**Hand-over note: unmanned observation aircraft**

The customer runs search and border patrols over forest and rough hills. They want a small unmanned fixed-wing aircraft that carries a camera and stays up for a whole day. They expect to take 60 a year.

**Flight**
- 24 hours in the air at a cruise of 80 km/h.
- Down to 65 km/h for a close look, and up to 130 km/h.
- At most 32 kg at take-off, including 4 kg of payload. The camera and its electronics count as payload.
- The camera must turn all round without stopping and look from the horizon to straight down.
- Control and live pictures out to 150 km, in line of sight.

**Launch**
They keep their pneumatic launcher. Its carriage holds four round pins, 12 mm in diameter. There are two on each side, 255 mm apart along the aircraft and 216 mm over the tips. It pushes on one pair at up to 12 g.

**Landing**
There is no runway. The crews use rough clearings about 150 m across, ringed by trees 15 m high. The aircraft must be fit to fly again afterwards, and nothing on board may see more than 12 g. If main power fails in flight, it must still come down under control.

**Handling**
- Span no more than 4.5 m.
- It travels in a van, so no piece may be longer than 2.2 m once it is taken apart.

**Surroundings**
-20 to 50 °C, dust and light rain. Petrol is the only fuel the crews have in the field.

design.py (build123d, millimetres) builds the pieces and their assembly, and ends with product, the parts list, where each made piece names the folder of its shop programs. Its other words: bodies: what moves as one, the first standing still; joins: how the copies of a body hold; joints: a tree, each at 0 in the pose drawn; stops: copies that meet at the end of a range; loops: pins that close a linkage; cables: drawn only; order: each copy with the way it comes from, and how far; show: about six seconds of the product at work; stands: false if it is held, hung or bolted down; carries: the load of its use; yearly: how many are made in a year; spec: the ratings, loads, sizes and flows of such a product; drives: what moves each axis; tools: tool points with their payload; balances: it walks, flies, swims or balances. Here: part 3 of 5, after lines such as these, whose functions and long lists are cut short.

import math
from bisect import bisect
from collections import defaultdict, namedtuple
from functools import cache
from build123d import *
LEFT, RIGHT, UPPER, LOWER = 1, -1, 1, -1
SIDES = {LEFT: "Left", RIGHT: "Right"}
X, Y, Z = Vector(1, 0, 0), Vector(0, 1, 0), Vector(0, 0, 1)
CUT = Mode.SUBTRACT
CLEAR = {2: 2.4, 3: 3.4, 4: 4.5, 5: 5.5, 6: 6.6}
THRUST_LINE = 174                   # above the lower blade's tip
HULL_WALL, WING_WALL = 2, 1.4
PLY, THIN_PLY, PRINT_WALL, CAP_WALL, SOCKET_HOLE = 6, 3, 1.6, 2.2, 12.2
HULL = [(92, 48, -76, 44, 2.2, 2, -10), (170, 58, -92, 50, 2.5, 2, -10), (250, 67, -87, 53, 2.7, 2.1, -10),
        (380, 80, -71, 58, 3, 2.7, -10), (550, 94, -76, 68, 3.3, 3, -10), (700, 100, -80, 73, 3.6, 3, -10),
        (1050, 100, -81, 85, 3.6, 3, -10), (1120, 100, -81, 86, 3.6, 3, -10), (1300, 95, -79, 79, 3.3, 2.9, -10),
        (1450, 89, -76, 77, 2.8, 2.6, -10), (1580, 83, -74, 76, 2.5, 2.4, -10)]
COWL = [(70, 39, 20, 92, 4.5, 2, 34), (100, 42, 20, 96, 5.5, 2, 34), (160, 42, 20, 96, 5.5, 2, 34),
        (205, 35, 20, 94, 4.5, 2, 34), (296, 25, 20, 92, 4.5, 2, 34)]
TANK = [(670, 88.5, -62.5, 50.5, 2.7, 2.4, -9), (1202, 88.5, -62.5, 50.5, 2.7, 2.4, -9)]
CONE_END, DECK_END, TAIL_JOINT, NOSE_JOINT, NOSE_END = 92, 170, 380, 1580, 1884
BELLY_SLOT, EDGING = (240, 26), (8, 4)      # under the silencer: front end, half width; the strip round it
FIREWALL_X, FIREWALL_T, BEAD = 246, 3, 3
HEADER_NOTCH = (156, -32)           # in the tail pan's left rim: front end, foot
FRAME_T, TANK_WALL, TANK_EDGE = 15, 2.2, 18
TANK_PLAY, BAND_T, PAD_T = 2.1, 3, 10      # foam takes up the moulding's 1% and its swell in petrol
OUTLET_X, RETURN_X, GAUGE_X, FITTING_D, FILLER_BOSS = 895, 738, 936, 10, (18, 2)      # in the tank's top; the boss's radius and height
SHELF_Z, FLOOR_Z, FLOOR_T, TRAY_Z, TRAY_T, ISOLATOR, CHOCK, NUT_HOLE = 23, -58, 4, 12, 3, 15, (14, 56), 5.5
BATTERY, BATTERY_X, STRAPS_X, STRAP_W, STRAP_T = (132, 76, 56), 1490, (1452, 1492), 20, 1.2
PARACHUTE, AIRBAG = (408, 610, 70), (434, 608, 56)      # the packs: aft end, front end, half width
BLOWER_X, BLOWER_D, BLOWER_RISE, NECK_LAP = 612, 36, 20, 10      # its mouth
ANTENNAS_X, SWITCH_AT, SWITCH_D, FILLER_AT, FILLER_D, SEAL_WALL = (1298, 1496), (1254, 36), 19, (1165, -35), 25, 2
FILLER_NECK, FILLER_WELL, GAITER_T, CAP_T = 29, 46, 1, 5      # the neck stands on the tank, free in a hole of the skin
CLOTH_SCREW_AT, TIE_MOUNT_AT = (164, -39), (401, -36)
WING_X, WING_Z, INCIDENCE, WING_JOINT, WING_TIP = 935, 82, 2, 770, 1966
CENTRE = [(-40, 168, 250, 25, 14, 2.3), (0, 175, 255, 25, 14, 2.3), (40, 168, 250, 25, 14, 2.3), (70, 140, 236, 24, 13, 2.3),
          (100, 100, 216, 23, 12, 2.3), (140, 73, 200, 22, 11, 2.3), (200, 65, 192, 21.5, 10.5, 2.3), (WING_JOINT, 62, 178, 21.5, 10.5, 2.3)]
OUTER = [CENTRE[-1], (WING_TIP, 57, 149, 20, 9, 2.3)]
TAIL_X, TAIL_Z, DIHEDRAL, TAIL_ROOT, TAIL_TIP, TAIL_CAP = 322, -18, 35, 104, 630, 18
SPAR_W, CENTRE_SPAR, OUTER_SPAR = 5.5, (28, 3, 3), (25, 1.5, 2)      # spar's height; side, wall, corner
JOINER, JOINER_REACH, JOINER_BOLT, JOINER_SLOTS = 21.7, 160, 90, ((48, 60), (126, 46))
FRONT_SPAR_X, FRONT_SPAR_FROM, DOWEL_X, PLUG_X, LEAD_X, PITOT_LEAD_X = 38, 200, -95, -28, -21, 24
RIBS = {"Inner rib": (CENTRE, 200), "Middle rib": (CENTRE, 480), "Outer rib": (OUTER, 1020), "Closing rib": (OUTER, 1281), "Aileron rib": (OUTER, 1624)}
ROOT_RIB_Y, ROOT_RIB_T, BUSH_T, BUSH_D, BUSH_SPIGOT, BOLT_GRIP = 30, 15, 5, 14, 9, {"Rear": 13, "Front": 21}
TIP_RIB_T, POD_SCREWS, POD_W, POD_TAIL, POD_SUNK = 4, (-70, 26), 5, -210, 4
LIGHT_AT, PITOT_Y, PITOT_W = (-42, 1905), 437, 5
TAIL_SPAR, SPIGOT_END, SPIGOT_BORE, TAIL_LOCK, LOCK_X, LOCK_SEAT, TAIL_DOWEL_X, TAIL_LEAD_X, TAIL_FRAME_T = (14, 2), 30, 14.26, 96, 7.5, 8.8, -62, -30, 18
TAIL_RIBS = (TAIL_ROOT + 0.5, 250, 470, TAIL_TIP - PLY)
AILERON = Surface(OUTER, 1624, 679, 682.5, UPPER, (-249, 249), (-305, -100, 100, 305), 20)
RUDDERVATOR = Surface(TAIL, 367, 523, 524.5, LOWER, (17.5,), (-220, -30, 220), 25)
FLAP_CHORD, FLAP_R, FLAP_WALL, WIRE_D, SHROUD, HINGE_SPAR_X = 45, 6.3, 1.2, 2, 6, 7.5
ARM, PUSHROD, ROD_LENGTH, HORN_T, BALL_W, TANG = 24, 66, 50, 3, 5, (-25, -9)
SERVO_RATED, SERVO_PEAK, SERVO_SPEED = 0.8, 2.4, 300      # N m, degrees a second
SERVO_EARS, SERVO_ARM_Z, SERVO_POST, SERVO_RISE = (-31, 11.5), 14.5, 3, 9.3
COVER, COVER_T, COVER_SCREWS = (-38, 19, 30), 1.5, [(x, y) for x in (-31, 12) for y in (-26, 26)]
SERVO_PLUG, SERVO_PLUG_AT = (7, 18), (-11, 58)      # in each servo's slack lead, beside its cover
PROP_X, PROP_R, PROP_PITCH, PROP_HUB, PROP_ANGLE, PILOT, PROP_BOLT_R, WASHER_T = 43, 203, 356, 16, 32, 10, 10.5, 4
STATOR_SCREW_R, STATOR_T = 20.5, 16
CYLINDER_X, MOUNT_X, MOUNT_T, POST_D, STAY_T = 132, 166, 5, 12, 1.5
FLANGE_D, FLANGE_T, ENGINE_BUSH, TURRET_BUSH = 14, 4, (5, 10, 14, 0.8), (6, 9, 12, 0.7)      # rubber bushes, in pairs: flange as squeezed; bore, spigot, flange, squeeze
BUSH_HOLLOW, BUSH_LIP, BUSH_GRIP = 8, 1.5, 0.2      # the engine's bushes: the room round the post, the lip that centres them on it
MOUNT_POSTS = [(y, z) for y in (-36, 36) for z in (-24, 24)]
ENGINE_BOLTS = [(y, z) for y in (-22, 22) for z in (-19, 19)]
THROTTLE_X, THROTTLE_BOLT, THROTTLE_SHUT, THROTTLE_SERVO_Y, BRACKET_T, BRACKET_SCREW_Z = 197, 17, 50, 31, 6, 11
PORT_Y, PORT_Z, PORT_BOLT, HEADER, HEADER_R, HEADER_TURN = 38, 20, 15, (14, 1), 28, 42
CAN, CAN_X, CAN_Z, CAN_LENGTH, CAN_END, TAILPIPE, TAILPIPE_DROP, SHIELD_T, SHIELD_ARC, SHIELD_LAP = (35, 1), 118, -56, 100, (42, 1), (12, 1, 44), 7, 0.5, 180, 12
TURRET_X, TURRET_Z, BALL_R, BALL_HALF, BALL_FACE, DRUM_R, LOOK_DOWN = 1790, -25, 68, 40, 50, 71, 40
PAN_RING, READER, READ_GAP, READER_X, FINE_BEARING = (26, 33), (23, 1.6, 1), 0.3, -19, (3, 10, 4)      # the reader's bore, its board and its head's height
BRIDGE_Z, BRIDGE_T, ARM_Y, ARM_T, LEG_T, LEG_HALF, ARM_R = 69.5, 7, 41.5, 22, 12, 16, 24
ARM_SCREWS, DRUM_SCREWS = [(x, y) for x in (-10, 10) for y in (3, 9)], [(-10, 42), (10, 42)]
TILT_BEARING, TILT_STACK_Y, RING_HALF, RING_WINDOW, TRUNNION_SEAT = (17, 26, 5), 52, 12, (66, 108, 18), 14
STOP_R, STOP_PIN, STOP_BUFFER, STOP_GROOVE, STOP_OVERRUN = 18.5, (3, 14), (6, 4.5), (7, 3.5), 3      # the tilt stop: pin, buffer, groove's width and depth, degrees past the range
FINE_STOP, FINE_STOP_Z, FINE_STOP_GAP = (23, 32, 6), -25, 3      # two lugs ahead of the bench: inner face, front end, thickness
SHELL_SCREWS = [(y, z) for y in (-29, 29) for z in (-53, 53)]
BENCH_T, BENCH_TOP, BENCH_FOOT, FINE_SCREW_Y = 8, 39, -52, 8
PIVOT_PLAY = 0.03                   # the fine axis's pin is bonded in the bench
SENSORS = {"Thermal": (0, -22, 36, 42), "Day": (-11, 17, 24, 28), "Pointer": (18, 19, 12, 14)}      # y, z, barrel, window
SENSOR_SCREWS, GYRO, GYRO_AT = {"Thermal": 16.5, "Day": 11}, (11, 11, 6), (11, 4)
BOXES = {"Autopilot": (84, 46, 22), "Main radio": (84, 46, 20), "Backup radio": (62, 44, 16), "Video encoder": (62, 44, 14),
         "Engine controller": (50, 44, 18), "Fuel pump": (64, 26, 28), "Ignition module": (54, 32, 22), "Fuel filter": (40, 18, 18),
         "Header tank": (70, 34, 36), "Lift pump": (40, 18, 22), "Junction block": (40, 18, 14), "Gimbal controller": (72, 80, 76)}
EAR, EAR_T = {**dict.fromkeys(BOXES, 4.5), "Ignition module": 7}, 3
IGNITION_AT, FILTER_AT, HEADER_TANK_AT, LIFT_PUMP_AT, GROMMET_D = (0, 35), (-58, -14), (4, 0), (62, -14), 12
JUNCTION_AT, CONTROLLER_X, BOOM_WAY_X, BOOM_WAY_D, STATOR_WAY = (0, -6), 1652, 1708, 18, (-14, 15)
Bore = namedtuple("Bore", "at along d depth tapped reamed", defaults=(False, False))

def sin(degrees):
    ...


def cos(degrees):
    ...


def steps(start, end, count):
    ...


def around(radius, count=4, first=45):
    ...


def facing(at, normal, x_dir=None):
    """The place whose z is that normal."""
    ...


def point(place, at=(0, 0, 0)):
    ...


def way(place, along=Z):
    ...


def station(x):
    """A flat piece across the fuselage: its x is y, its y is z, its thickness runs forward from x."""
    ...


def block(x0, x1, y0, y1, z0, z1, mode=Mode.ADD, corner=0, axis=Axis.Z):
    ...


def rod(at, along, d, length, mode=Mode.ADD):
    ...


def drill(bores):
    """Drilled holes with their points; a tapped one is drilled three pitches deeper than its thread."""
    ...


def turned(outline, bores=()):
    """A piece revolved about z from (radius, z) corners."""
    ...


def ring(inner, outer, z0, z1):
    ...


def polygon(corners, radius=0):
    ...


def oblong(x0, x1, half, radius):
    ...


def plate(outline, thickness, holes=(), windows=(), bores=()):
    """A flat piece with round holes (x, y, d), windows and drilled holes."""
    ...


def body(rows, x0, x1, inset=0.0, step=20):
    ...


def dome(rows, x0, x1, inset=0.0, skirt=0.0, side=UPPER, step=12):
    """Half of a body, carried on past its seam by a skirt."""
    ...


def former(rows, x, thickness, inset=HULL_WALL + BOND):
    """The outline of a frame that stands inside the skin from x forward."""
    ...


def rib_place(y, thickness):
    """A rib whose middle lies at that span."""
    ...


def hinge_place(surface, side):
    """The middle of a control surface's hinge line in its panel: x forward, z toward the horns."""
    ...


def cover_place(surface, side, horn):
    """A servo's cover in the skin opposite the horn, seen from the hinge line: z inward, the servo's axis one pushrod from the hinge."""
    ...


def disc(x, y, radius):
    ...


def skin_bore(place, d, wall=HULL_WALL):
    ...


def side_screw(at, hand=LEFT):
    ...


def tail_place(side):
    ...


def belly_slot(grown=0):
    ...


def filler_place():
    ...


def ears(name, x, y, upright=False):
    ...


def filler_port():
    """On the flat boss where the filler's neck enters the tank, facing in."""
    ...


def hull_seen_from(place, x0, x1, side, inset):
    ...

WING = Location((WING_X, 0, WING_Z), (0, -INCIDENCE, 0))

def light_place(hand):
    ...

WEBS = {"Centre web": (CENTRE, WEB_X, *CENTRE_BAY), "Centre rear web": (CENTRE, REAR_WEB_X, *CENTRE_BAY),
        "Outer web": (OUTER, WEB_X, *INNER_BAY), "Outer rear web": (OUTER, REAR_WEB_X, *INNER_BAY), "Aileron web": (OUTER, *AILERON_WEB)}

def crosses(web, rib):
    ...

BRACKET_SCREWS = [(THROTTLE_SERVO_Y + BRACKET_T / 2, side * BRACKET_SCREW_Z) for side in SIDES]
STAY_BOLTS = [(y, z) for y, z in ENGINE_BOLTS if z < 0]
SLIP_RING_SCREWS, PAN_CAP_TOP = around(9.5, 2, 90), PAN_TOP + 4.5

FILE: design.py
def make_drum_half():
    """Covers one yoke arm and half of the bridge."""
    top, wall = BRIDGE_Z + BRIDGE_T, 1.8
    with BuildPart() as piece:
        for r, side, mode in ((DRUM_R, ARM_Y, Mode.ADD), (DRUM_R - wall, ARM_Y + wall, CUT)):
            with BuildSketch(Plane.XZ):
                with BuildLine():
                    RadiusArc((0, -r), (r, 0), -r)
                    Polyline((r, 0), (r, 35), (r - 9, top), (0, top), (0, -r))
                make_face()
            whole = revolve(axis=Axis.Z, mode=Mode.PRIVATE)
            add(whole - Solid.make_box(200, 2 * side, 130 - 2 * (mode == CUT), Plane((-100, -side, -100))), mode=mode)
        block(-100, 100, -100, 0.15, -100, 100, CUT)
        rod((0, ARM_Y - 1, 0), Y, 2 * ARM_R + 1, wall + 2, CUT)
        block(-LEG_HALF - 3, LEG_HALF + 3, ARM_Y - 1, ARM_Y + wall + 1, 0, 40, CUT)
        for x, z in DRUM_SCREWS:
            rod((x, ARM_Y + LEG_T, z), Y, 10, 14)
            rod((x, ARM_Y + LEG_T + 3, z), Y, 6.4, 20, CUT)
            rod((x, ARM_Y + LEG_T, z), Y, CLEAR[3], 3, CUT)
    return piece.part


RING_R = math.sqrt(BALL_R ** 2 - RING_HALF ** 2)


def tilt_ring_bores():
    mid, width, height = RING_HALF, RING_WINDOW[0] / 2, RING_WINDOW[1] / 2
    bores = [Bore((side * BALL_HALF, 0, mid), X * -side, TRUNNION_SEAT, BALL_HALF - width + 2, reamed=True) for side in SIDES]
    bores += [Bore((0, -RING_R, mid), Y, FINE_BEARING[1] + 0.03, RING_R - height + 2, reamed=True)]
    bores += [Bore((RIGHT * BALL_HALF, -STOP_R, mid), X * -RIGHT, STOP_PIN[0] - 0.01, BALL_HALF - width + 2, reamed=True)]
    for side in SIDES:
        bores += [Bore((side * FINE_SCREW_Y, RING_R, mid), -Y, 2.7, RING_R - height + 1), Bore((side * FINE_SCREW_Y, RING_R, mid), -Y, 5, 4.5)]
    return bores + [Bore((y, z, mid + side * mid), Z * -side, 3, 8, True) for side in SIDES for y, z in SHELL_SCREWS]


def make_tilt_ring():
    """The ball's middle band; its z is the line of sight."""
    with BuildPart() as piece:
        with BuildSketch():
            Circle(RING_R)
            Rectangle(2 * BALL_HALF, 2 * BALL_R, mode=Mode.INTERSECT)
            RectangleRounded(*RING_WINDOW, mode=CUT)
        extrude(amount=2 * RING_HALF)
        drill(tilt_ring_bores())
    return piece.part


def trunnion_outline(end):
    """Pressed into the ring; it carries a bearing, its circlip, and the rotor or the encoder's ring."""
    root, seat, bearing = RING_WINDOW[0] / 2, TRUNNION_SEAT / 2 + 0.025, ARM_Y + 1
    r, clip = TILT_BEARING[0] / 2, bearing + TILT_BEARING[2]
    return [(4.5, root), (seat - 0.5, root), (seat, root + 0.5), (seat, BALL_HALF), (10, BALL_HALF), (10, bearing), (r, bearing), (r, clip), (r - 0.4, clip), (r - 0.4, clip + 1.1),
            (r - 0.02, clip + 1.1), (r - 0.02, end - 0.5), (r - 0.5, end), (4.5, end)]


TRUNNION_ENDS = {"motor": 61, "idle": 53}


def make_trunnion(kind):
    return turned(trunnion_outline(TRUNNION_ENDS[kind]))


def make_ball_shell(front):
    """Its x is the line of sight; the front one has a flat face with three windows, and two lugs that stop the bench 2 to 3 degrees past its range."""
    (inner, fore, thick), seat, flank, wall = FINE_STOP, BENCH_T / 2 + FINE_STOP_GAP, RING_WINDOW[0] / 2 - 0.5, BALL_HALF - 1
    with BuildPart() as piece:
        for r, half, aft, face, mode in ((BALL_R, BALL_HALF, RING_HALF, BALL_FACE, Mode.ADD), (BALL_R - 2, BALL_HALF - 2, 0, BALL_FACE - 4, CUT)):
            add(Solid.make_sphere(r, Plane.XZ) & Solid.make_box((face if front else 80) - aft, 2 * half, 160, Plane((aft, -half, -80))), mode=mode)
        for y, z in SHELL_SCREWS:
            rod((RING_HALF, y, z), X, 9.5, 7)
            rod((RING_HALF + 3, y, z), X, 6.2, 40, CUT)
            rod((RING_HALF, y, z), X, CLEAR[3], 3, CUT)
        for y, z, _, window in SENSORS.values() if front else ():
            rod((BALL_FACE - 2, y, z), X, window + 0.4, 3, CUT)
            rod((BALL_FACE - 5, y, z), X, window - 3, 5, CUT)
        for side in SIDES if front else ():
            lug = [(seat, inner), (RING_HALF + 3, inner), (fore, wall), (RING_HALF + 0.5, wall), (RING_HALF + 0.5, flank), (seat, flank)]
            extrude(Pos(0, 0, FINE_STOP_Z) * polygon([(x, side * y) for x, y in lug]), thick / 2, both=True)
    return piece.part


def sensor_screws(name):
    y, z, *_ = SENSORS[name]
    return [(y + s * SENSOR_SCREWS[name], z + s * SENSOR_SCREWS[name]) for s in SIDES]


BENCH_BORES = [Bore((0, BENCH_TOP, BENCH_T / 2), -Y, 4, 8, reamed=True), Bore((0, BENCH_FOOT, BENCH_T / 2), Y, FINE_BEARING[0] + PIVOT_PLAY, 8, reamed=True),
               Bore((0, BENCH_TOP - 4, BENCH_T), -Z, 2, 2.4, True)]


def make_bench():
    """Carries the three sensors and turns about the fine axis; its z is the line of sight."""
    outline = polygon([(-14, BENCH_FOOT), (14, BENCH_FOOT), (26, -38), (26, -12), (19, -4), (19, 5), (28, 13), (28, 30), (18, BENCH_TOP), (-18, BENCH_TOP), (-28, 30), (-28, -38)], 4)
    holes = [*((y, z, barrel + 0.2) for y, z, barrel, _ in SENSORS.values()), *((y, z, CLEAR[2]) for name in SENSOR_SCREWS for y, z in sensor_screws(name))]
    return plate(outline, BENCH_T, holes, bores=BENCH_BORES)


# ---------------------------------------------------------------- Bought parts

HEADS = {"ISO4762": {2: (3.8, 2), 2.5: (4.5, 2.5), 3: (5.5, 3), 4: (7, 4), 5: (8.5, 5), 6: (10, 6)},
         "ISO7380": {3: (5.7, 1.65), 4: (7.6, 2.2), 5: (9.5, 2.75), 6: (10.5, 3.3)}, "TAPPING": {2.2: (4.2, 1.8)}}
KEYS = {"ISO4762": {2: 1.5, 2.5: 2, 3: 2.5, 4: 3, 5: 4, 6: 5}, "ISO7380": {3: 2, 4: 2.5, 5: 3, 6: 4}}


def make_screw(standard, d, length):
    across, high = HEADS[standard][d]
    r, tip = across / 2, (0.8 * d, 0.1 * d) if standard == "TAPPING" else (0.12 * d, 0.38 * d)
    crown = {"ISO4762": [(r, 0.9 * high), (0.9 * r, high)], "ISO7380": [(r, 0.15 * high), (0.9 * r, 0.4 * high), (0.42 * r, high)], "TAPPING": [(r, 0.58 * high), (0.66 * r, high)]}[standard]
    with BuildPart() as piece:
        add(turned([(0, -length), (tip[1], -length), (d / 2, tip[0] - length), (d / 2, 0), (r, 0), *crown, (0, high)]))
        with BuildSketch(Plane.XY.offset(high)):
            if standard in KEYS:
                RegularPolygon(KEYS[standard][d] / 2, 6, major_radius=False)
            else:
                Rectangle(d, d / 4)
                Rectangle(d / 4, d)
        extrude(amount=-0.55 * high, mode=CUT)
    return piece.part


def make_hexagon(across, length, d, depth=None, stud=0):
    """A nut or a standoff."""
    with BuildPart() as piece:
        with BuildSketch():
            RegularPolygon(across / 2, 6, major_radius=False)
        extrude(amount=length)
        rod((0, 0, length), -Z, d, depth or length, CUT)
        if stud:
            rod((0, 0, 0), -Z, d, stud)
        elif depth:
            rod((0, 0, 0), Z, d, depth, CUT)
    return piece.part


def make_lock_nut(d, across):
    with BuildPart() as piece:
        add(make_hexagon(across, 0.8 * d, d))
        add(turned([(d / 2, 0.8 * d), (0.47 * across, 0.8 * d), (0.4 * across, d + 1), (d / 2, d + 1)]))
    return piece.part


def make_set_screw():
    with BuildPart() as piece:
        add(turned([(0, -3), (0.75, -3), (1, -2.76), (1, 0), (0, 0)]))
        with BuildSketch():
            RegularPolygon(0.45, 6, major_radius=False)
        extrude(amount=-1.2, mode=CUT)
    return piece.part


def make_dowel(d, length):
    return turned([(0, 0), (0.4 * d, 0), (d / 2, d / 10), (d / 2, length - d / 10), (0.4 * d, length), (0, length)])


def make_nut_plate(d):
    return turned([(d / 2, 0), (1.8 * d, 0), (1.8 * d, 1), (0.9 * d, 1), (0.9 * d, d + 1.5), (d / 2, d + 1.5)])


def make_isolator():
    """Loops of wire rope between two studded blocks. The 0.58 kg tray rides on four at 23 Hz, and gets a tenth of the shake at cruise; the rope goes taut at launch."""
    bar, stud, wire = 3.5, 10, 0.6
    with BuildPart() as piece:
        for z, along in ((0, -Z), (ISOLATOR, Z)):
            block(-5, 5, -5, 5, z, z - along.Z * bar, corner=1.5)
            rod((0, 0, z), along, 4, stud)
        for y in (-3, 3):
            add(Solid.make_torus((ISOLATOR - bar) / 2, wire, Plane((0, y, ISOLATOR / 2), X, Y)))
    return piece.part


def make_rubber_bush(size, plate_t):
    """It reaches half way through the plate."""
    (bore, spigot, flange), free = (d / 2 for d in size[:3]), FLANGE_T + size[3]
    return turned([(bore, -plate_t / 2), (spigot, -plate_t / 2), (spigot, 0), (flange, 0), (flange, free), (bore, free)])


def make_engine_bush():
    """Hollow: only its lip touches the post, so that its flange carries the engine in shear. Its spigot lines the mount's hole as a stop."""
    (post, spigot, flange), free = (d / 2 for d in ENGINE_BUSH[:3]), FLANGE_T + ENGINE_BUSH[3]
    hollow, lip = BUSH_HOLLOW / 2, post - BUSH_GRIP / 2
    return turned([(hollow, -MOUNT_T / 2), (spigot, -MOUNT_T / 2), (spigot, 0), (flange, 0), (flange, free), (lip, free), (lip, free - BUSH_LIP), (hollow, free - BUSH_LIP)])


def make_tie_mount():
    with BuildPart() as piece:
        block(-5, 5, -5, 5, 0, 5, corner=1.5)
        block(-6, 6, 2.4, 4, 1.5, 3.5, CUT)
        rod((0, 0, 0), Z, 3, 5, CUT)
    return piece.part


def make_bearing_ring(size, outer):
    bore, outside, width = size
    split = bore + (outside - bore) * 0.32
    race, seat, edge = ((split + 0.1) / 2, outside / 2, -0.25) if outer else (split / 2, bore / 2, 0.25)
    return turned([(race, 0), (seat + edge, 0), (seat, abs(edge)), (seat, width - abs(edge)), (seat + edge, width), (race, width)])


def make_circlip(groove, thickness, lug, back, hole, wide, gap):
    """DIN 471, sprung into its groove."""
    inner, across = groove / 2, gap / 2 + wide / 2
    with BuildPart() as piece:
        with BuildSketch() as flat:
            with Locations((0, 0.2 * back)):
                Circle(inner + 0.8 * back)
            with Locations((-across, -0.6 * inner), (across, -0.6 * inner)):
                Rectangle(wide, inner + lug, align=(Align.CENTER, Align.MAX))
            Circle(inner + lug, mode=Mode.INTERSECT)
            Circle(inner, mode=CUT)
            Rectangle(gap, inner + 2 * lug, align=(Align.CENTER, Align.MAX), mode=CUT)
            fillet(flat.vertices(), 0.15 * back)
            down = math.sqrt((inner + lug - hole) ** 2 - across ** 2)
            with Locations((-across, -down), (across, -down)):
                Circle(hole / 2, mode=CUT)
        extrude(amount=thickness)
    return piece.part


SERVO_THREADS = [Bore((ARM, 0, SERVO_ARM_Z + 1.5), -Z, 2, 3, True)]


def make_servo_case():
    with BuildPart() as piece:
        block(-27.5, 8, -7.5, 7.5, -22, 9, corner=1.5)
        block(SERVO_EARS[0] - 3, SERVO_EARS[1] + 3, -7, 7, 0, 2, corner=2)
        rod((0, 0, 9), Z, 12, 1.5)
        rod((0, 0, 2), Z, 6.06, 9, CUT)
        for x in SERVO_EARS:
            rod((x, 0, 0), Z, 2.5, 2, CUT)
    return piece.part


def make_servo_output():
    """The splined shaft with its aluminium arm."""
    with BuildPart() as piece:
        rod((0, 0, 2.1), Z, 6, 9)
        rod((0, 0, 10.7), Z, 10, SERVO_ARM_Z + 1.5 - 10.7)
        with BuildSketch(Plane.XY.offset(SERVO_ARM_Z - 1.5)):
            with Locations((ARM / 2, 0)):
                SlotCenterToCenter(ARM, 6.4)
        extrude(amount=3)
        rod((ARM, 0, SERVO_ARM_Z - 1.5), Z, 2, 3, CUT)
    return piece.part


LINK_REACH = 15
LINK_THREADS = [Bore((LINK_REACH, 0, 0), -X, 3, 8, True)]


def make_link_socket():
    with BuildPart() as piece:
        Cylinder(4.5, 3.4)
        rod((LINK_REACH, 0, 0), -X, 4.8, 11.2)
        Sphere(3.03, mode=CUT)
        rod((LINK_REACH, 0, 0), -X, 3, 8, CUT)
    return piece.part


def make_link_ball():
    with BuildPart() as piece:
        Sphere(3)
        Box(8, 8, BALL_W, mode=Mode.INTERSECT)
        Cylinder(1.03, BALL_W, mode=CUT)
    return piece.part


def make_box(name):
    """An electronic or fuel unit in its case, with two ears."""
    length, width, height = BOXES[name]
    with BuildPart() as piece:
        block(-length / 2, length / 2, -width / 2, width / 2, 0, height, corner=3)
        block(-length / 2 - EAR[name] - 4.5, length / 2 + EAR[name] + 4.5, -5, 5, 0, EAR_T, corner=3)
        for x, y in ears(name, 0, 0):
            rod((x, y, 0), Z, CLEAR[3], EAR_T, CUT)
        for y in steps(6 - width / 2, width / 2 - 6, 6) if "radio" in name else ():
            block(14 - length / 2, length / 2 - 14, y - 1.5, y + 1.5, height - 4, height, CUT)
    return piece.part


def make_pack(length, width, height, corner):
    with BuildPart() as piece:
        Box(length, width, height, align=(Align.CENTER, Align.CENTER, Align.MIN))
        fillet(piece.edges().group_by(Axis.Z)[1] + piece.edges().group_by(Axis.Z)[2], corner)
    return piece.part


def make_strap():
    half, top = BATTERY[1] / 2, FLOOR_T + BATTERY[2]
    with BuildPart() as piece:
        block(-STRAP_W / 2, STRAP_W / 2, -half - STRAP_T, half + STRAP_T, -STRAP_T, top + STRAP_T)
        block(-STRAP_W, STRAP_W, -half, half, 0, top, CUT)
    return piece.part


def make_parachute():
    """2.5 litres, packed by hand; the bag takes the belly's shape."""
    aft, fore, half = PARACHUTE
    with BuildPart() as piece:
        with BuildSketch(Plane.XY.offset(SHELF_Z)) as plan:
            add(oblong(aft, fore, half, 0))
            for corners, radius in zip(plan.vertices().group_by(Axis.X), (36, 14)):
                fillet(corners, radius)
        extrude(amount=-110)
        fillet(piece.edges().group_by(Axis.Z)[-1], 10)
        add(body(HULL, aft - 10, fore + 10, HULL_WALL + 1.2), mode=Mode.INTERSECT)
    return piece.part


BLOWER_MOUTH = facing((BLOWER_X, 0, SHELF_Z + THIN_PLY + BLOWER_RISE), X, Y)


def make_airbag():
    """0.7 litres as folded, with its neck stretched over the blower. Blown up, it is a drum 700 across and 600 high. Four guys from its rim to the
    wing frames draw it out of the bay and down on the wing, with its middle at the balance point; only its sleeve stays on the blower.
    Its vents burst at 6 kPa: it takes 600 J in the 350 before the tail tips touch, with 2.3 kN, and a landing at 32 kg and 5 m/s brings 510 J."""
    aft, fore, half = AIRBAG
    with BuildPart() as piece:
        block(aft, fore, -half, half, SHELF_Z + THIN_PLY, 100, corner=12)
        add(body(HULL, aft - 10, fore + 10, HULL_WALL + 0.6), mode=Mode.INTERSECT)
        rod(point(BLOWER_MOUTH, Z * NECK_LAP), -X, BLOWER_D + 2, 2 * NECK_LAP)
        rod(point(BLOWER_MOUTH, Z * NECK_LAP), -X, BLOWER_D - 0.3, 2 * NECK_LAP, CUT)
    return piece.part


def make_blower():
    """Its z is the axis, from the mouth forward; its foot lies toward -y."""
    with BuildPart() as piece:
        rod((0, 0, 0), Z, BLOWER_D, 34)
        block(-14, 14, -BLOWER_RISE, 3 - BLOWER_RISE, NECK_LAP + 2, 32)
        rod((0, 0, 0), Z, BLOWER_D - 4, 34, CUT)
        rod((0, 0, 4), Z, 18, 26)
        block(-17, 17, -0.5, 0.5, 14, 26)
    return piece.part


def make_hose_clip():
    r = BLOWER_D / 2 + 0.8
    with BuildPart() as piece:
        add(ring(2 * r, 2 * r + 1.2, 1, NECK_LAP - 1))
        block(r + 0.3, r + 7, -7, 7, 1, NECK_LAP - 1, corner=2, axis=Axis.Y)
    return piece.part


FILLER_FOOT = -(filler_port().position - filler_place().position).length


def make_filler():
    """Spin-welded to the tank's boss, so that it moves with the tank."""
    r, flange = FILLER_NECK / 2, FILLER_BOSS[0] - 0.5
    return turned([(10, FILLER_FOOT - 3), (FILLER_D / 2 - 0.05, FILLER_FOOT - 3), (FILLER_D / 2 - 0.05, FILLER_FOOT), (flange, FILLER_FOOT), (flange, FILLER_FOOT + 3),
                   (r, FILLER_FOOT + 5), (r, 1 - CAP_T), (10, 1 - CAP_T)])


def make_filler_cap():
    r = FILLER_NECK / 2
    with BuildPart() as piece:
        add(turned([(0, -8 - CAP_T), (10, -8 - CAP_T), (10, 1 - CAP_T), (r, 1 - CAP_T), (r, 0), (r - 1, 1), (0, 1)]))
        block(-8, 8, -1, 1, -2, 1, CUT)
    return piece.part


def make_filler_gaiter():
    """Keeps spilt fuel and rain out of the bay, and lets the neck move 6 each way: 3 at launch, and 2.3 for the tank's moulding and swell."""
    neck, well, top, fold = FILLER_NECK / 2 - 0.3, FILLER_WELL / 2 - 0.3, -2 - CAP_T, -18
    skin = lambda inset: hull_seen_from(filler_place(), FILLER_AT[0] - 40, FILLER_AT[0] + 40, UPPER, inset)
    with BuildPart() as piece:
        add(ring(2 * well - GAITER_T, FILLER_WELL + 6, -10, 5) - skin(-0.1))
        add(turned([(neck, top), (neck, fold + 2), (neck + 2, fold), (well - 2, fold), (well, fold + 2), (well, 5), (well - GAITER_T, 5), (well - GAITER_T, fold + 2.5),
                    (well - 2.5, fold + GAITER_T), (neck + 2.5, fold + GAITER_T), (neck + GAITER_T, fold + 2.5), (neck + GAITER_T, top)]))
        add(skin(-0.1 - GAITER_T), mode=Mode.INTERSECT)
    return piece.part


def make_tank_seal():
    """A sleeve that a fitting squeezes by 18% in its hole; its flange lies on the tank, and z points in."""
    bore, outside, flange, end = FITTING_D / 2 - 0.2, FITTING_D / 2 + SEAL_WALL + 0.25, 1, 5
    return turned([(bore, -flange), (outside + 1.5, -flange), (outside + 1.5, 0), (outside, 0), (outside, end), (bore, end)])


def make_tank_band():
    """Lines a wing frame, and is squeezed by 30%."""
    return plate(former(TANK, WING_X, FRAME_T, 0.03 - TANK_PLAY), FRAME_T, windows=[former(TANK, WING_X, FRAME_T, BAND_T - TANK_PLAY)])


def make_grommet():
    """Pushed in from the front; its tapered bead catches behind the panel."""
    r = GROMMET_D / 2
    return turned([(4, 2), (7.4, 2), (8, 1), (8, 0), (r, 0), (r, -FIREWALL_T), (r + 0.4, -0.4 - FIREWALL_T), (r - 0.6, -3 - FIREWALL_T), (4, -3 - FIREWALL_T)])


FITTING_HEAD, FITTING_RISE, BARB_END = 7.5, 4.5, 17


def make_tank_fitting(barbed, reach=TANK[0][3] - TANK[0][2] - TANK_WALL - 3):
    """Sealed into the tank's top, with a bead behind its sleeve; outlet and gauge reach in along z to 3 above the floor. A barb takes hose of 3 bore."""
    r = FITTING_D / 2
    with BuildPart() as piece:
        add(turned([(0, -8), (FITTING_HEAD, -8), (FITTING_HEAD, -1), (r, -1), (r, 5), (r + 0.4, 5), (3, 10), (3, reach), (0, reach)]))
        if barbed:
            add(turned([(0, 0), (1.6, 0), (1.6, BARB_END - 4), (1.9, BARB_END - 4), (1.4, BARB_END), (0, BARB_END)]).moved(facing((0, 0, -FITTING_RISE), -X)))
    return piece.part


def make_rod_antenna():
    return turned([(0, -12), (3, -12), (3, 0.1), (5.5, 0.1), (5.5, 14), (4, 18), (3.5, 63), (2, 66), (0, 66)])


def make_switch():
    """Off; on, with both batteries in circuit; run, with the engine rail freed too."""
    r = SWITCH_D / 2
    with BuildPart() as piece:
        add(turned([(0, -24), (r, -24), (r, 0.1), (r + 1.5, 0.1), (r + 0.5, 2.5), (0, 2.5)]))
        block(-4, 4, -1, 1, 0.5, 3, CUT)
    return piece.part


def make_light():
    return turned([(0, -8), (3.9, -8), (3.9, 0.1), (7, 0.1), (6, 2.5), (3.5, 4.3), (0, 5)])


def make_pitot():
    return turned([(0, 0), (3, 0), (3, 32), (5, 32), (5, 52), (2, 58), (2, 80), (0.7, 82), (0.7, 60), (0, 60)])


def make_socket():
    return turned([(0, -20), (6, -20), (6, 0), (4.1, 0), (4.1, -9), (0, -9)])


def make_plug():
    return turned([(0, -8), (3.5, -8), (4, -7.5), (4, 0.1), (6, 0.1), (6, 18), (0, 18)])


def make_propeller():
    """16 x 14 inch, for 130 km/h at 7500 rpm, with its axis along z; it turns anticlockwise as seen from behind."""
    blade = [(12, 22, 13), (35, 27, 9), (70, 35, 5.5), (110, 35, 4), (150, 28, 2.8), (185, 17, 1.8), (PROP_R, 7, 1)]      # radius, chord, thickness
    with BuildPart() as piece:
        sections = []
        for r, chord, thick in blade:
            angle = min(math.degrees(math.atan(PROP_PITCH / (2 * math.pi * r))), 0.6 * r - 7)
            sections.append(Wire([Edge.make_ellipse(chord / 2, thick / 2, Plane((r, 0, 0), (0, cos(angle), sin(angle)), X))]))
        one = Solid.make_loft(sections).mirror(Plane.XZ)
        add([one, one.rotate(Axis.Z, 180)])
        Cylinder(19, PROP_HUB)
        Cylinder(PILOT / 2 + 0.03, PROP_HUB, mode=CUT)
        with Locations(*around(PROP_BOLT_R)):
            Cylinder(2.1, PROP_HUB, mode=CUT)
    return piece.part


DRIVE_FACE = PROP_X + PROP_HUB / 2 + WASHER_T + 3
STATOR_SEAT = DRIVE_FACE + 10 + STATOR_T
ENGINE_THREADS = [*(Bore((STATOR_SEAT, y, z), X, 3, 6, True) for y, z in around(STATOR_SCREW_R, 4, 0)),
                  *(Bore((MOUNT_X, y, z), -X, 4, 9, True) for y, z in (*ENGINE_BOLTS, (0, THROTTLE_BOLT), (0, -THROTTLE_BOLT))),
                  *(Bore((CYLINDER_X + d, PORT_Y, PORT_Z), Z, 4, 9, True) for d in (-PORT_BOLT, PORT_BOLT))]
CRANK_THREADS = [*(Bore((x, y, DRIVE_FACE), Z, 4, 9, True) for x, y in around(PROP_BOLT_R)), Bore((0, 0, 24), Z, 5, 12, True)]


def make_engine():
    """Crankcase, finned cylinder and exhaust port."""
    x = CYLINDER_X
    with BuildPart() as piece:
        rod((DRIVE_FACE + 10, 0, 0), X, 32, 40)
        rod((STATOR_SEAT, 0, 0), X, 49, 8)
        rod((STATOR_SEAT, 0, 0), X, 40, 22)
        rod((x - 28, 0, 0), X, 54, 52)
        block(MOUNT_X - 11, MOUNT_X, -28, 28, -25, 25, corner=6, axis=Axis.X)
        rod((x, 0, 18), Z, 42, 66)
        for z in steps(37, 79, 7):
            block(x - 30, x + 30, -30, 30, z, z + 1.8, corner=12)
        block(x - PORT_BOLT - 6, x + PORT_BOLT + 6, 12, PORT_Y + 9, PORT_Z, PORT_Z + 12, corner=5)
        rod((x, 0, 84), Z, 9, 9)
        rod((x, PORT_Y, PORT_Z), Z, 12, 9, CUT)
        rod((MOUNT_X, 0, 0), -X, 14, 12, CUT)
        rod((DRIVE_FACE + 10, 0, 0), X, 15.06, 50, CUT)
        for b in ENGINE_THREADS:
            rod(b.at, b.along, b.d, b.depth, CUT)
    return piece.part


def make_crankshaft():
    with BuildPart() as piece:
        add(turned([(0, 24), (PILOT / 2, 24), (PILOT / 2, DRIVE_FACE), (15, DRIVE_FACE), (15, DRIVE_FACE + 9.8), (7.5, DRIVE_FACE + 9.8), (7.5, DRIVE_FACE + 59.8), (0, DRIVE_FACE + 59.8)]))
        for b in CRANK_THREADS:
            rod(b.at, b.along, b.d, b.depth, CUT)
    return piece.part


def make_heat_cloth(hand):
    """Lines the tail pan beside the header and the silencer."""
    aft, fore = CYLINDER_X - 34, CAN_X + CAN_LENGTH + SHIELD_LAP
    with BuildPart() as piece:
        add(dome(HULL, aft - 3, fore + 3, HULL_WALL + 0.1, side=LOWER))
        add(dome(HULL, aft - 4, fore + 4, HULL_WALL + 0.7, 2, LOWER), mode=CUT)
        block(aft, fore, hand * (BELLY_SLOT[1] + 0.2), hand * 70, -90, HEADER_NOTCH[1] - 0.5, Mode.INTERSECT)
        drill([skin_bore(side_screw(CLOTH_SCREW_AT, hand), CLEAR[3])])
    return piece.part


def make_cowl_liner():
    """Lines the cowl beside the fins."""
    aft, fore = COWL[1][0], COWL[2][0]
    with BuildPart() as piece:
        add(dome(COWL, aft, fore, PRINT_WALL + 0.1))
        add(dome(COWL, aft - 1, fore + 1, PRINT_WALL + 0.7, 2), mode=CUT)
        block(aft + 1, fore - 1, 26, 60, PORT_Z + 28, 100, Mode.INTERSECT)
    return piece.part


def make_slot_edging():
    """Keeps the silencer's heat off the slot's edge."""
    with BuildPart() as piece:
        add(dome(HULL, CONE_END + 1, BELLY_SLOT[0] + 20, -0.1 - EDGING[1], side=LOWER))
        add(dome(HULL, CONE_END, BELLY_SLOT[0] + 21, -0.1, 2, LOWER), mode=CUT)
        extrude(belly_slot(EDGING[0]), 150, both=True, mode=Mode.INTERSECT)
        extrude(belly_slot(), 150, both=True, mode=CUT)
    return piece.part


def make_plug_cap():
    with BuildPart() as piece:
        rod((0, 0, 0), Z, 17, 16)
        rod((0, 0, 8), X, 11, 22)
        rod((0, 0, 0), Z, 8.7, 8.5, CUT)
    return piece.part


STATOR_SCREWS = around(STATOR_SCREW_R, 4, -PROP_ANGLE)


def make_generator_stator():
    return plate(disc(0, 0, 33.5), STATOR_T, [(0, 0, 32.05), *((x, y, CLEAR[3]) for x, y in STATOR_SCREWS)])


def make_generator_rotor():
    """The stator's screws go in through its cooling holes."""
    with BuildPart() as piece:
        add(turned([(PILOT / 2 + 0.03, -3), (36, -3), (41, 3), (41, 29), (34, 29), (34, 4), (30, 0), (PILOT / 2 + 0.03, 0)]))
        for d, places in ((CLEAR[4], around(PROP_BOLT_R)), (8, around(STATOR_SCREW_R, 8, -PROP_ANGLE))):
            for x, y in places:
                rod((x, y, -3), Z, d, 7, CUT)
    return piece.part


def make_throttle_body():
    """With its injector and air filter; its origin is on the butterfly's shaft."""
    foot = MOUNT_X + MOUNT_T - THROTTLE_X
    with BuildPart() as piece:
        block(foot, foot + 4, -11, 11, -THROTTLE_BOLT - 5, THROTTLE_BOLT + 5, corner=5, axis=Axis.X)
        rod((foot, 0, 0), X, 22, 20 - foot)
        rod((20, 0, 0), X, 26, 20)
        rod((-13, 0, 0), -Y, 11, 27)
        rod((foot, 0, 0), X, 14, 62, CUT)
        rod((0, -12, 0), Y, 4.06, 24, CUT)
        for z in (-THROTTLE_BOLT, THROTTLE_BOLT):
            rod((foot, 0, z), X, CLEAR[4], 4, CUT)
    return piece.part


def make_butterfly():
    """Shaft, plate and lever; its z is the shaft, its x the lever."""
    lever = THROTTLE_SERVO_Y - SERVO_ARM_Z - 1.5
    with BuildPart() as piece:
        rod((0, 0, -11), Z, 4, 11 + lever)
        rod(Vector(cos(THROTTLE_SHUT), sin(THROTTLE_SHUT), 0) * -0.4, (cos(THROTTLE_SHUT), sin(THROTTLE_SHUT), 0), 13.6, 0.8)
        with BuildSketch(Plane.XY.offset(lever - 3)):
            with Locations((ARM / 2, 0)):
                SlotCenterToCenter(ARM, 7)
        extrude(amount=3)
        rod((ARM, 0, lever - 3), Z, CLEAR[2], 3, CUT)
    return piece.part


def make_stator(outside, inside, rim, overhang):
    """A frameless motor's stack, 8 long, with its end windings."""
    r, w, i = outside / 2, outside / 2 - rim, inside / 2
    return turned([(i, -overhang), (w, -overhang), (w, 0), (r, 0), (r, 8), (w, 8), (w, 8 + overhang), (i, 8 + overhang)])


def make_encoder_reader():
    """Its carrier is centred in the pan housing's bore and lies on its turned end, which sets the head 0.3 over the middle of the ring's track."""
    bore, board, head = READER
    with BuildPart() as piece:
        add(turned([(bore / 2, 0), (24, 0), (24, -4), (24.6, -4), (25, -3.6), (25, 0), (27.5, 0), (27.5, board), (bore / 2, board)]))
        block(-PAN_RING[1] / 2, -PAN_RING[0] / 2, -3, 3, -head, 0)
        rod((*STATOR_WAY, 0), Z, 6, board, CUT)
    return piece.part


def make_slip_ring():
    with BuildPart() as piece:
        add(turned([(0, 2), (12, 2), (12, 0), (6.25, 0), (6.25, -20), (2.55, -20), (2.55, -8), (0, -8)]))
        for x, y in SLIP_RING_SCREWS:
            rod((x, y, 0), Z, 2.5, 2, CUT)
    return piece.part


def make_slip_ring_rotor():
    return make_cylinder(5, -25, -8.1)


FINE_MOTOR_THREADS = [Bore((0, side * FINE_SCREW_Y, 0), -Z, 2.5, 4.5, True) for side in SIDES]

def make_fine_motor():
    with BuildPart() as piece:
        add(turned([(0, 0), (14, 0), (14, -5), (11, -5), (11, -11), (2.05, -11), (2.05, -3), (0, -3)]))
        for b in FINE_MOTOR_THREADS:
            rod(b.at, b.along, b.d, b.depth, CUT)
    return piece.part


def make_fine_rotor():
    return turned([(0, -3.2), (2, -3.2), (2, -11.2), (11.3, -11.2), (11.3, -5.3), (14, -5.3), (14, -13.5), (4, -13.5), (4, -15), (2, -15), (2, -22), (0, -22)])


def camera_threads(name):
    return [Bore((-BENCH_T / 2, y, z), -X, 2, 6, True) for y, z in sensor_screws(name)]


def make_camera(name, side, depth, reach):
    y, z, barrel, _ = SENSORS[name]
    with BuildPart() as piece:
        block(-BENCH_T / 2 - depth, -BENCH_T / 2, y - side / 2, y + side / 2, z - side / 2, z + side / 2, corner=2, axis=Axis.X)
        rod((-BENCH_T / 2, y, z), X, barrel, reach + BENCH_T / 2)
        rod((reach - 2, y, z), X, barrel - 4, 2, CUT)
        for b in camera_threads(name):
            rod(b.at, b.along, b.d, b.depth, CUT)
    return piece.part


def make_cylinder(d, z0, z1):
    return turned([(0, z0), (d / 2, z0), (d / 2, z1), (0, z1)])


# ---------------------------------------------------------------- Assembly

LIFT, HERE = Pos(0, 0, THRUST_LINE), Location()
PLACES, BODIES, JOINS, JOINTS, LOOPS, STOPS, DRIVES = defaultdict(list), {"airframe": []}, [], [], [], [], []


def listed(vector):
    return [round(v, 4) + 0 for v in vector]


class Job:
    """What is put together on one bench, step by step. Places and ways are given in the job's frame."""

    def __init__(self, name, frame=HERE, body="airframe"):
        self.name, self.frame, self.body, self.steps = name, frame, body, []

    def copy(self, piece, place=HERE, body=None, **joins):
        PLACES[piece].append(LIFT * self.frame * place)
        name = f"{piece}-{len(PLACES[piece])}"
        BODIES.setdefault(body or self.body, []).append(name)
        for kind, others in joins.items():
            JOINS.extend([name, other, kind] for other in ([others] if isinstance(others, str) else others))
        return name

    def step(self, names, *moves, **words):
        """The moves lead from its place outward."""
        moves = [way(self.frame, move) for move in moves]
        if len(moves) == 1:
            words.update({"from": listed(moves[0].normalized()), "travel": round(moves[0].length)})
        elif moves:
            words["path"] = [listed(move) for move in moves]
        self.steps.append({"put": names, **words})
        return names

    def put(self, piece, place=HERE, *moves, body=None, **joins):
        return self.step([self.copy(piece, place, body, **joins)], *moves)[0]

    def fasten(self, piece, places, body=None, travel=45, **joins):
        """Each goes in along its own axis."""
        return [self.put(piece, place, way(place) * travel, body=body, **joins) for place in places]

    def take(self, job, *moves, **words):
        self.steps.append({"group": job.name, "steps": job.steps})
        self.step(["@" + job.name], *moves, **words)

    def axis(self, place):
        return {"at": listed(point(LIFT * self.frame * place)), "axis": listed(way(self.frame * place))}

    def hinge(self, name, on, place, limits=None, **words):
        """The body of that name turns about the place's z."""
        JOINTS.append({"name": name, "type": "hinge", "on": on, "moves": name, **self.axis(place), **({"range": list(limits)} if limits else {}), **words})


def drive(joint, by, rated, peak, speed):
    DRIVES.append({"joint": joint, "by": by, "rated": rated, "peak": peak, "speed": speed})


def at_holes(place, holes, z=0.0, down=False):
    return [place * Pos(x, y, z) * Rot(180 * down, 0, 0) for x, y in holes]


def inside(place, gap=0.1):
    """Against the inner face of the skin, facing in."""
    return place * Pos(0, 0, -HULL_WALL - gap) * Rot(180, 0, 0)


def fit_servo(job, place, body, arm):
    """A servo screwed down by its ears, with its arm pointing that way."""
    pair = job.step([job.copy("Servo", place), job.copy("Servo output", facing(place.position, way(place), arm), body)], way(place) * 60)
    job.fasten("Tapping screw 2.2x6.5", at_holes(place, [(x, 0) for x in SERVO_EARS], 2))
    return pair


def fit_box(job, name, place, screw):
    job.put(name, place, way(place) * 40)
    job.fasten(screw, at_holes(place, ears(name, 0, 0), EAR_T))


def fit_nuts(job, back, holes, sheet):
    """Nut plates with their barrels in the plywood; the place lies on its back, facing in."""
    job.step([job.copy("Nut plate M3", at, glue=sheet) for at in at_holes(back, holes, -1)], way(back) * -15)


def fit_bushes(job, name, place, holes, thickness, sheet):
    """A rubber bush from each side of a plate."""
    job.fasten(name, at_holes(place, holes, thickness) + at_holes(place, holes, down=True), travel=10, press=sheet)


def fit_seam_strips(job, bays, skin):
    turned_over = Pos(0, 0, 2 * HULL[0][6]) * Rot(180, 0, 0)
    return [job.put(f"{bay} bay seam strip", HERE if hand == LEFT else turned_over, Y * hand * -3, Z * 30, glue=skin) for bay in bays for hand in SIDES]


def fit_bearing(job, name, place, bodies, move, housing, shaft=()):
    return job.step([job.copy(f"{name} outer ring", place, bodies[0], glue=housing), job.copy(f"{name} inner ring", place, bodies[1], press=shaft)], move)[1]


def fit_motor(job, name, place, bodies, housing, shaft):
    return job.step([job.copy(f"{name} stator", place, bodies[0], glue=housing), job.copy(f"{name} rotor", place, bodies[1], glue=shaft)], way(place) * 40)


# Wing and tail

def covers(surface, hand):
    return [hinge_place(surface, hand) * cover_place(surface, hand, horn) for horn in surface.horns]


def fit_hinge_spar(job, surface, hand, kind, skin):
    hinge, s = hinge_place(surface, hand), hand * surface.up
    job.fasten("Servo frame", covers(surface, hand), glue=skin)
    for cover in covers(surface, hand):
        job.put("Servo plug", cover * facing((SERVO_PLUG_AT[0], -s * SERVO_PLUG_AT[1], SERVO_RISE), X), way(cover) * 40)
    spar = job.put(f"{kind} hinge spar", hinge * facing((HINGE_SPAR_X + THIN_PLY * (s < 0), 0, 0), X * s, Y * s), way(hinge) * 40, glue=skin)
    job.step([job.copy("Hinge lug", hinge * rib_place(s * y, HORN_T), glue=spar) for y in surface.lugs], way(hinge, X) * -80)
    return spar


def hang_surface(job, surface, hand, kind):
    """A control surface on its lugs and wire; each servo's arm, pushrod and horn form a parallelogram."""
    name, hinge, s = f"{SIDES[hand]} {kind}".lower(), hinge_place(surface, hand), hand * surface.up
    up, span, flap = way(hinge), way(hinge, Y * s), Job(name, job.frame, name)
    blade = flap.put(kind, hinge * Rot(180 * (s < 0), 0, 0))
    flap.step([flap.copy("Horn", hinge * rib_place(s * y, HORN_T), glue=blade) for y in surface.horns], up * 40)
    job.take(flap, way(hinge, X) * -90)
    job.put(f"{kind} hinge wire", hinge * Rot(90, 0, 0), span * (surface.length + 30), body=name)
    job.hinge(name, "airframe", facing(hinge.position, way(hinge, Y * surface.up)), (-surface.throw, surface.throw))
    servos = []
    for number, (horn, cover) in enumerate(zip(surface.horns, covers(surface, hand)), 1):
        arm, pushrod, servo = f"{name} arm {number}", f"{name} rod {number}", cover * facing((0, s * SERVO_POST, SERVO_RISE), Y * s)
        hatch = Job(f"{name} servo {number}", job.frame)
        hatch.put("Servo cover", cover)
        servos += fit_servo(hatch, servo, arm, up)
        job.take(hatch, way(cover) * -60)
        job.fasten("Tapping screw 2.2x6.5", at_holes(cover, COVER_SCREWS, down=True))
        ends = {arm: point(servo, Z * (SERVO_ARM_Z + 1.5 + BALL_W / 2)) + up * ARM, name: point(hinge, (0, s * (horn + (HORN_T + BALL_W) / 2), ARM))}
        along, link = (ends[arm] - ends[name]).normalized(), Job(pushrod, job.frame, pushrod)
        link.put("Pushrod", facing(ends[name] + along * (PUSHROD + ROD_LENGTH) / 2, along))
        for (body, end), inward in zip(ends.items(), (-along, along)):
            link.put("Thin nut M3", facing(end + inward * LINK_REACH, inward), inward * -20)
            link.step([link.copy("Ball link", facing(end, span, inward)), link.copy("Link ball", facing(end, span), body)], inward * -20)
        job.take(link, up * 40)
        for body, end in ends.items():
            job.fasten("Screw M2x8", [facing(end + span * BALL_W / 2, span)], body)
        job.hinge(arm, "airframe", servo)
        job.hinge(pushrod, arm, facing(ends[arm], span))
        LOOPS.append({"between": [pushrod, name], **job.axis(facing(ends[name], span))})
    drive(name, servos[:2], len(surface.horns) * SERVO_RATED, len(surface.horns) * SERVO_PEAK, SERVO_SPEED)


def web_place(hand, x=FRONT_SPAR_X):
    return facing((x + THIN_PLY * (hand < 0), 0, 0), X * hand, Y * hand)


def fit_ribs(job, rows, hand, spar, skin):
    """The ribs, and the webs that drop into their slots."""
    ribs = {name: job.put(name, rib_place(hand * y, THIN_PLY), Z * 50, glue=[spar, skin]) for name, (of, y) in RIBS.items() if of is rows}
    webs = [job.put(name, web_place(hand, x), Z * 40, glue=[skin, *(ribs[rib] for rib in ribs if crosses(name, rib))]) for name, (of, x, *_) in WEBS.items() if of is rows]
    return [*ribs.values(), *webs]


def centre_wing():
    job, frame = Job("centre wing", WING), Job("centre spar", WING)
    lower, spar = job.put("Centre lower skin"), frame.put("Centre spar", Pos(0, 0, SPAR_W))
    bonded = [frame.put("Root rib", Rot(0, INCIDENCE, 0) * rib_place(hand * ROOT_RIB_Y, ROOT_RIB_T), Y * hand * 800, glue=[spar, lower]) for hand in SIDES]
    job.take(frame, Z * 60)
    for hand in SIDES:
        bonded += fit_ribs(job, CENTRE, hand, spar, lower)
        rib = job.put("Joint rib", rib_place(hand * (WING_JOINT - PLY / 2 - 0.05), PLY), Y * hand * 30, glue=[spar, lower])
        bonded += [rib, job.put("Centre front spar", web_place(hand), Z * 40, glue=lower)]
        job.fasten("Socket", [facing((PLUG_X, hand * (WING_JOINT - 0.1), SPAR_W), Y * hand)], glue=rib)
    job.put("Centre upper skin", HERE, Z * 60, glue=[lower, *bonded])
    job.fasten("Pitot probe", [facing((FRONT_SPAR_X - 4, PITOT_Y, PITOT_W), X)], glue="Centre front spar-1")
    return job


def outer_wing(hand):
    job, out = Job(f"{SIDES[hand]} wing".lower(), WING), Y * hand
    lower = job.put(f"{SIDES[hand]} wing lower skin")
    spar = job.put("Outer spar", Pos(0, 0, SPAR_W) * Rot(0, 0, 90 - 90 * hand), Z * 50)
    bonded = [fit_hinge_spar(job, AILERON, hand, "Aileron", lower), job.put("Outer front spar", web_place(hand), Z * 40, glue=lower)]
    bonded += fit_ribs(job, OUTER, hand, spar, lower)
    root = job.put("Joint rib", rib_place(hand * (WING_JOINT + PLY / 2 + 0.05), PLY), out * -30, glue=[spar, lower])
    tip = job.put("Tip rib", rib_place(hand * (WING_TIP - TIP_RIB_T / 2), TIP_RIB_T), out * 30, glue=[spar, lower])
    job.fasten("Plug", [facing((PLUG_X, hand * WING_JOINT, SPAR_W), out)], glue=root)
    job.fasten("Dowel 6x24", [facing((DOWEL_X, hand * (WING_JOINT + 12), 4), -out)], glue=root)
    upper = job.put(f"{SIDES[hand]} wing upper skin", HERE, Z * 60, glue=[lower, root, tip, *bonded])
    hang_surface(job, AILERON, hand, "Aileron")
    job.fasten("Red light" if hand == LEFT else "Green light", [light_place(hand)], glue=upper)
    job.put("Tip pod", Pos(POD_TAIL, hand * (WING_TIP + POD_SUNK), POD_W) * Rot(90 - 90 * hand, 0, 0), out * 50)
    job.fasten("Screw M4x8", [facing((x, hand * (WING_TIP + 2.5), POD_W), out) for x in POD_SCREWS])
    job.put("Joiner", facing((-JOINER / 2, hand * WING_JOINT, SPAR_W), X, -Y), out * -(JOINER_REACH + 30))
    job.fasten("Button screw M5x20", [facing((0, hand * (WING_JOINT + JOINER_BOLT), SPAR_W - OUTER_SPAR[0] / 2), -Z)])
    return job


def tail_panel(hand):
    job, out = Job(f"{SIDES[hand]} tail".lower(), tail_place(hand)), Y * hand
    frame, inner = Job(job.name + " spar", job.frame), job.put(f"{SIDES[hand]} tail inner skin")
    spar = frame.put("Tail spar", Rot(0, 0, 90 - 90 * hand))
    ribs = [frame.put("Tail rib", rib_place(hand * (y + PLY / 2), PLY), out * 560, glue=[spar, inner]) for y in TAIL_RIBS]
    frame.fasten("Dowel 6x24", [facing((TAIL_DOWEL_X, hand * (TAIL_ROOT + 10), 0), -out)], glue=ribs[0])
    frame.fasten("Plug", [facing((TAIL_LEAD_X, hand * (TAIL_ROOT + 0.4), 0), out)], glue=ribs[0])
    job.take(frame, Z * -50)
    hinge_spar = fit_hinge_spar(job, RUDDERVATOR, hand, "Ruddervator", inner)
    job.put(f"{SIDES[hand]} tail outer skin", HERE, Z * -50, glue=[inner, hinge_spar, *ribs])
    hang_surface(job, RUDDERVATOR, hand, "Ruddervator")
    job.put("Tail cap", Rot(90 - 90 * hand, 0, 0), out * 30, glue=[spar, ribs[-1]])
    return job


# Power unit and tail module

SHAFT = facing((0, 0, 0), X, (0, -sin(PROP_ANGLE), cos(PROP_ANGLE)))


def silencer():
    job, can = Job("silencer"), Pos(0, 0, CAN_Z) * station(CAN_X)
    shell = job.put("Silencer can", can)
    header = job.put("Header", Pos(CYLINDER_X, PORT_Y, PORT_Z), Vector(0, sin(HEADER_TURN), cos(HEADER_TURN)) * 40, weld=shell)
    job.put("Exhaust flange", Pos(CYLINDER_X, PORT_Y, PORT_Z - 3), Z * 20, weld=header)
    ends = [job.put("Silencer outlet end", can * Pos(0, 0, -CAN_END[1]), X * -20, weld=shell), job.put("Silencer end", can * Pos(0, 0, CAN_LENGTH), X * 20, weld=shell)]
    job.put("Tailpipe", can * Pos(0, -TAILPIPE_DROP, 4 - TAILPIPE[2]), X * -20, weld=ends[0])
    job.put("Silencer stay", station(MOUNT_X + MOUNT_T), Z * 30, weld=shell)
    job.put("Heat shield", can * Pos(0, 0, -SHIELD_LAP) * Rot(0, 0, 270 - SHIELD_ARC / 2), Z * -30, weld=ends)
    return job


def power_unit():
    job, mount = Job("power unit"), station(MOUNT_X)
    fit_bushes(job, "Engine bush", mount, MOUNT_POSTS, MOUNT_T, job.put("Engine mount", mount))      # the intake's and the exhaust's faces get liquid gasket
    job.fasten("Engine post", at_holes(mount, MOUNT_POSTS, MOUNT_T + FLANGE_T))
    job.fasten("Bush washer", at_holes(mount, MOUNT_POSTS, -FLANGE_T, down=True))
    job.fasten("Bush screw, thread lock", at_holes(mount, MOUNT_POSTS, -FLANGE_T - 1, down=True))
    engine = job.step([job.copy("Engine"), job.copy("Crankshaft", SHAFT, "propeller")], X * -40)
    job.fasten("Screw M4x12", at_holes(mount, [at for at in ENGINE_BOLTS if at not in STAY_BOLTS], MOUNT_T))
    job.fasten("Plug cap", [Pos(CYLINDER_X, 0, 85)], press=engine[0])
    lever, shaft = Vector(cos(THROTTLE_SHUT), 0, sin(THROTTLE_SHUT)), facing((THROTTLE_X, THROTTLE_SERVO_Y, 0), -Y, -X)
    job.step([job.copy("Throttle body", Pos(THROTTLE_X, 0, 0)), job.copy("Butterfly", facing((THROTTLE_X, 0, 0), Y, lever), "throttle")], X * 90)
    job.fasten("Screw M4x16", at_holes(mount, [(0, THROTTLE_BOLT), (0, -THROTTLE_BOLT)], MOUNT_T + 4), travel=90)
    bracket = Job("throttle servo")
    bracket.put("Throttle bracket", shaft * Pos(0, 0, -BRACKET_T))
    servo = fit_servo(bracket, shaft, "throttle", lever)
    job.take(bracket, X * 90)
    job.fasten("Screw M3x10", at_holes(mount, BRACKET_SCREWS, down=True))
    job.fasten("Screw M2x6", [facing(point(shaft, Z * (SERVO_ARM_Z + 4.5)) + lever * ARM, -Y)], "throttle", 20)
    job.take(silencer(), Z * -60)
    job.fasten("Screw M4x10", [facing((CYLINDER_X + d, PORT_Y, PORT_Z - 3), -Z) for d in (-PORT_BOLT, PORT_BOLT)])
    job.fasten("Screw M4x14", at_holes(mount, STAY_BOLTS, MOUNT_T + STAY_T))
    job.hinge("propeller", "airframe", SHAFT * Rot(180, 0, 0))
    job.hinge("throttle", "airframe", shaft, (0, 80))
    drive("propeller", engine, 2.4, 2.9, 7500 * 6)
    drive("throttle", servo, SERVO_RATED, SERVO_PEAK, SERVO_SPEED)
    return job
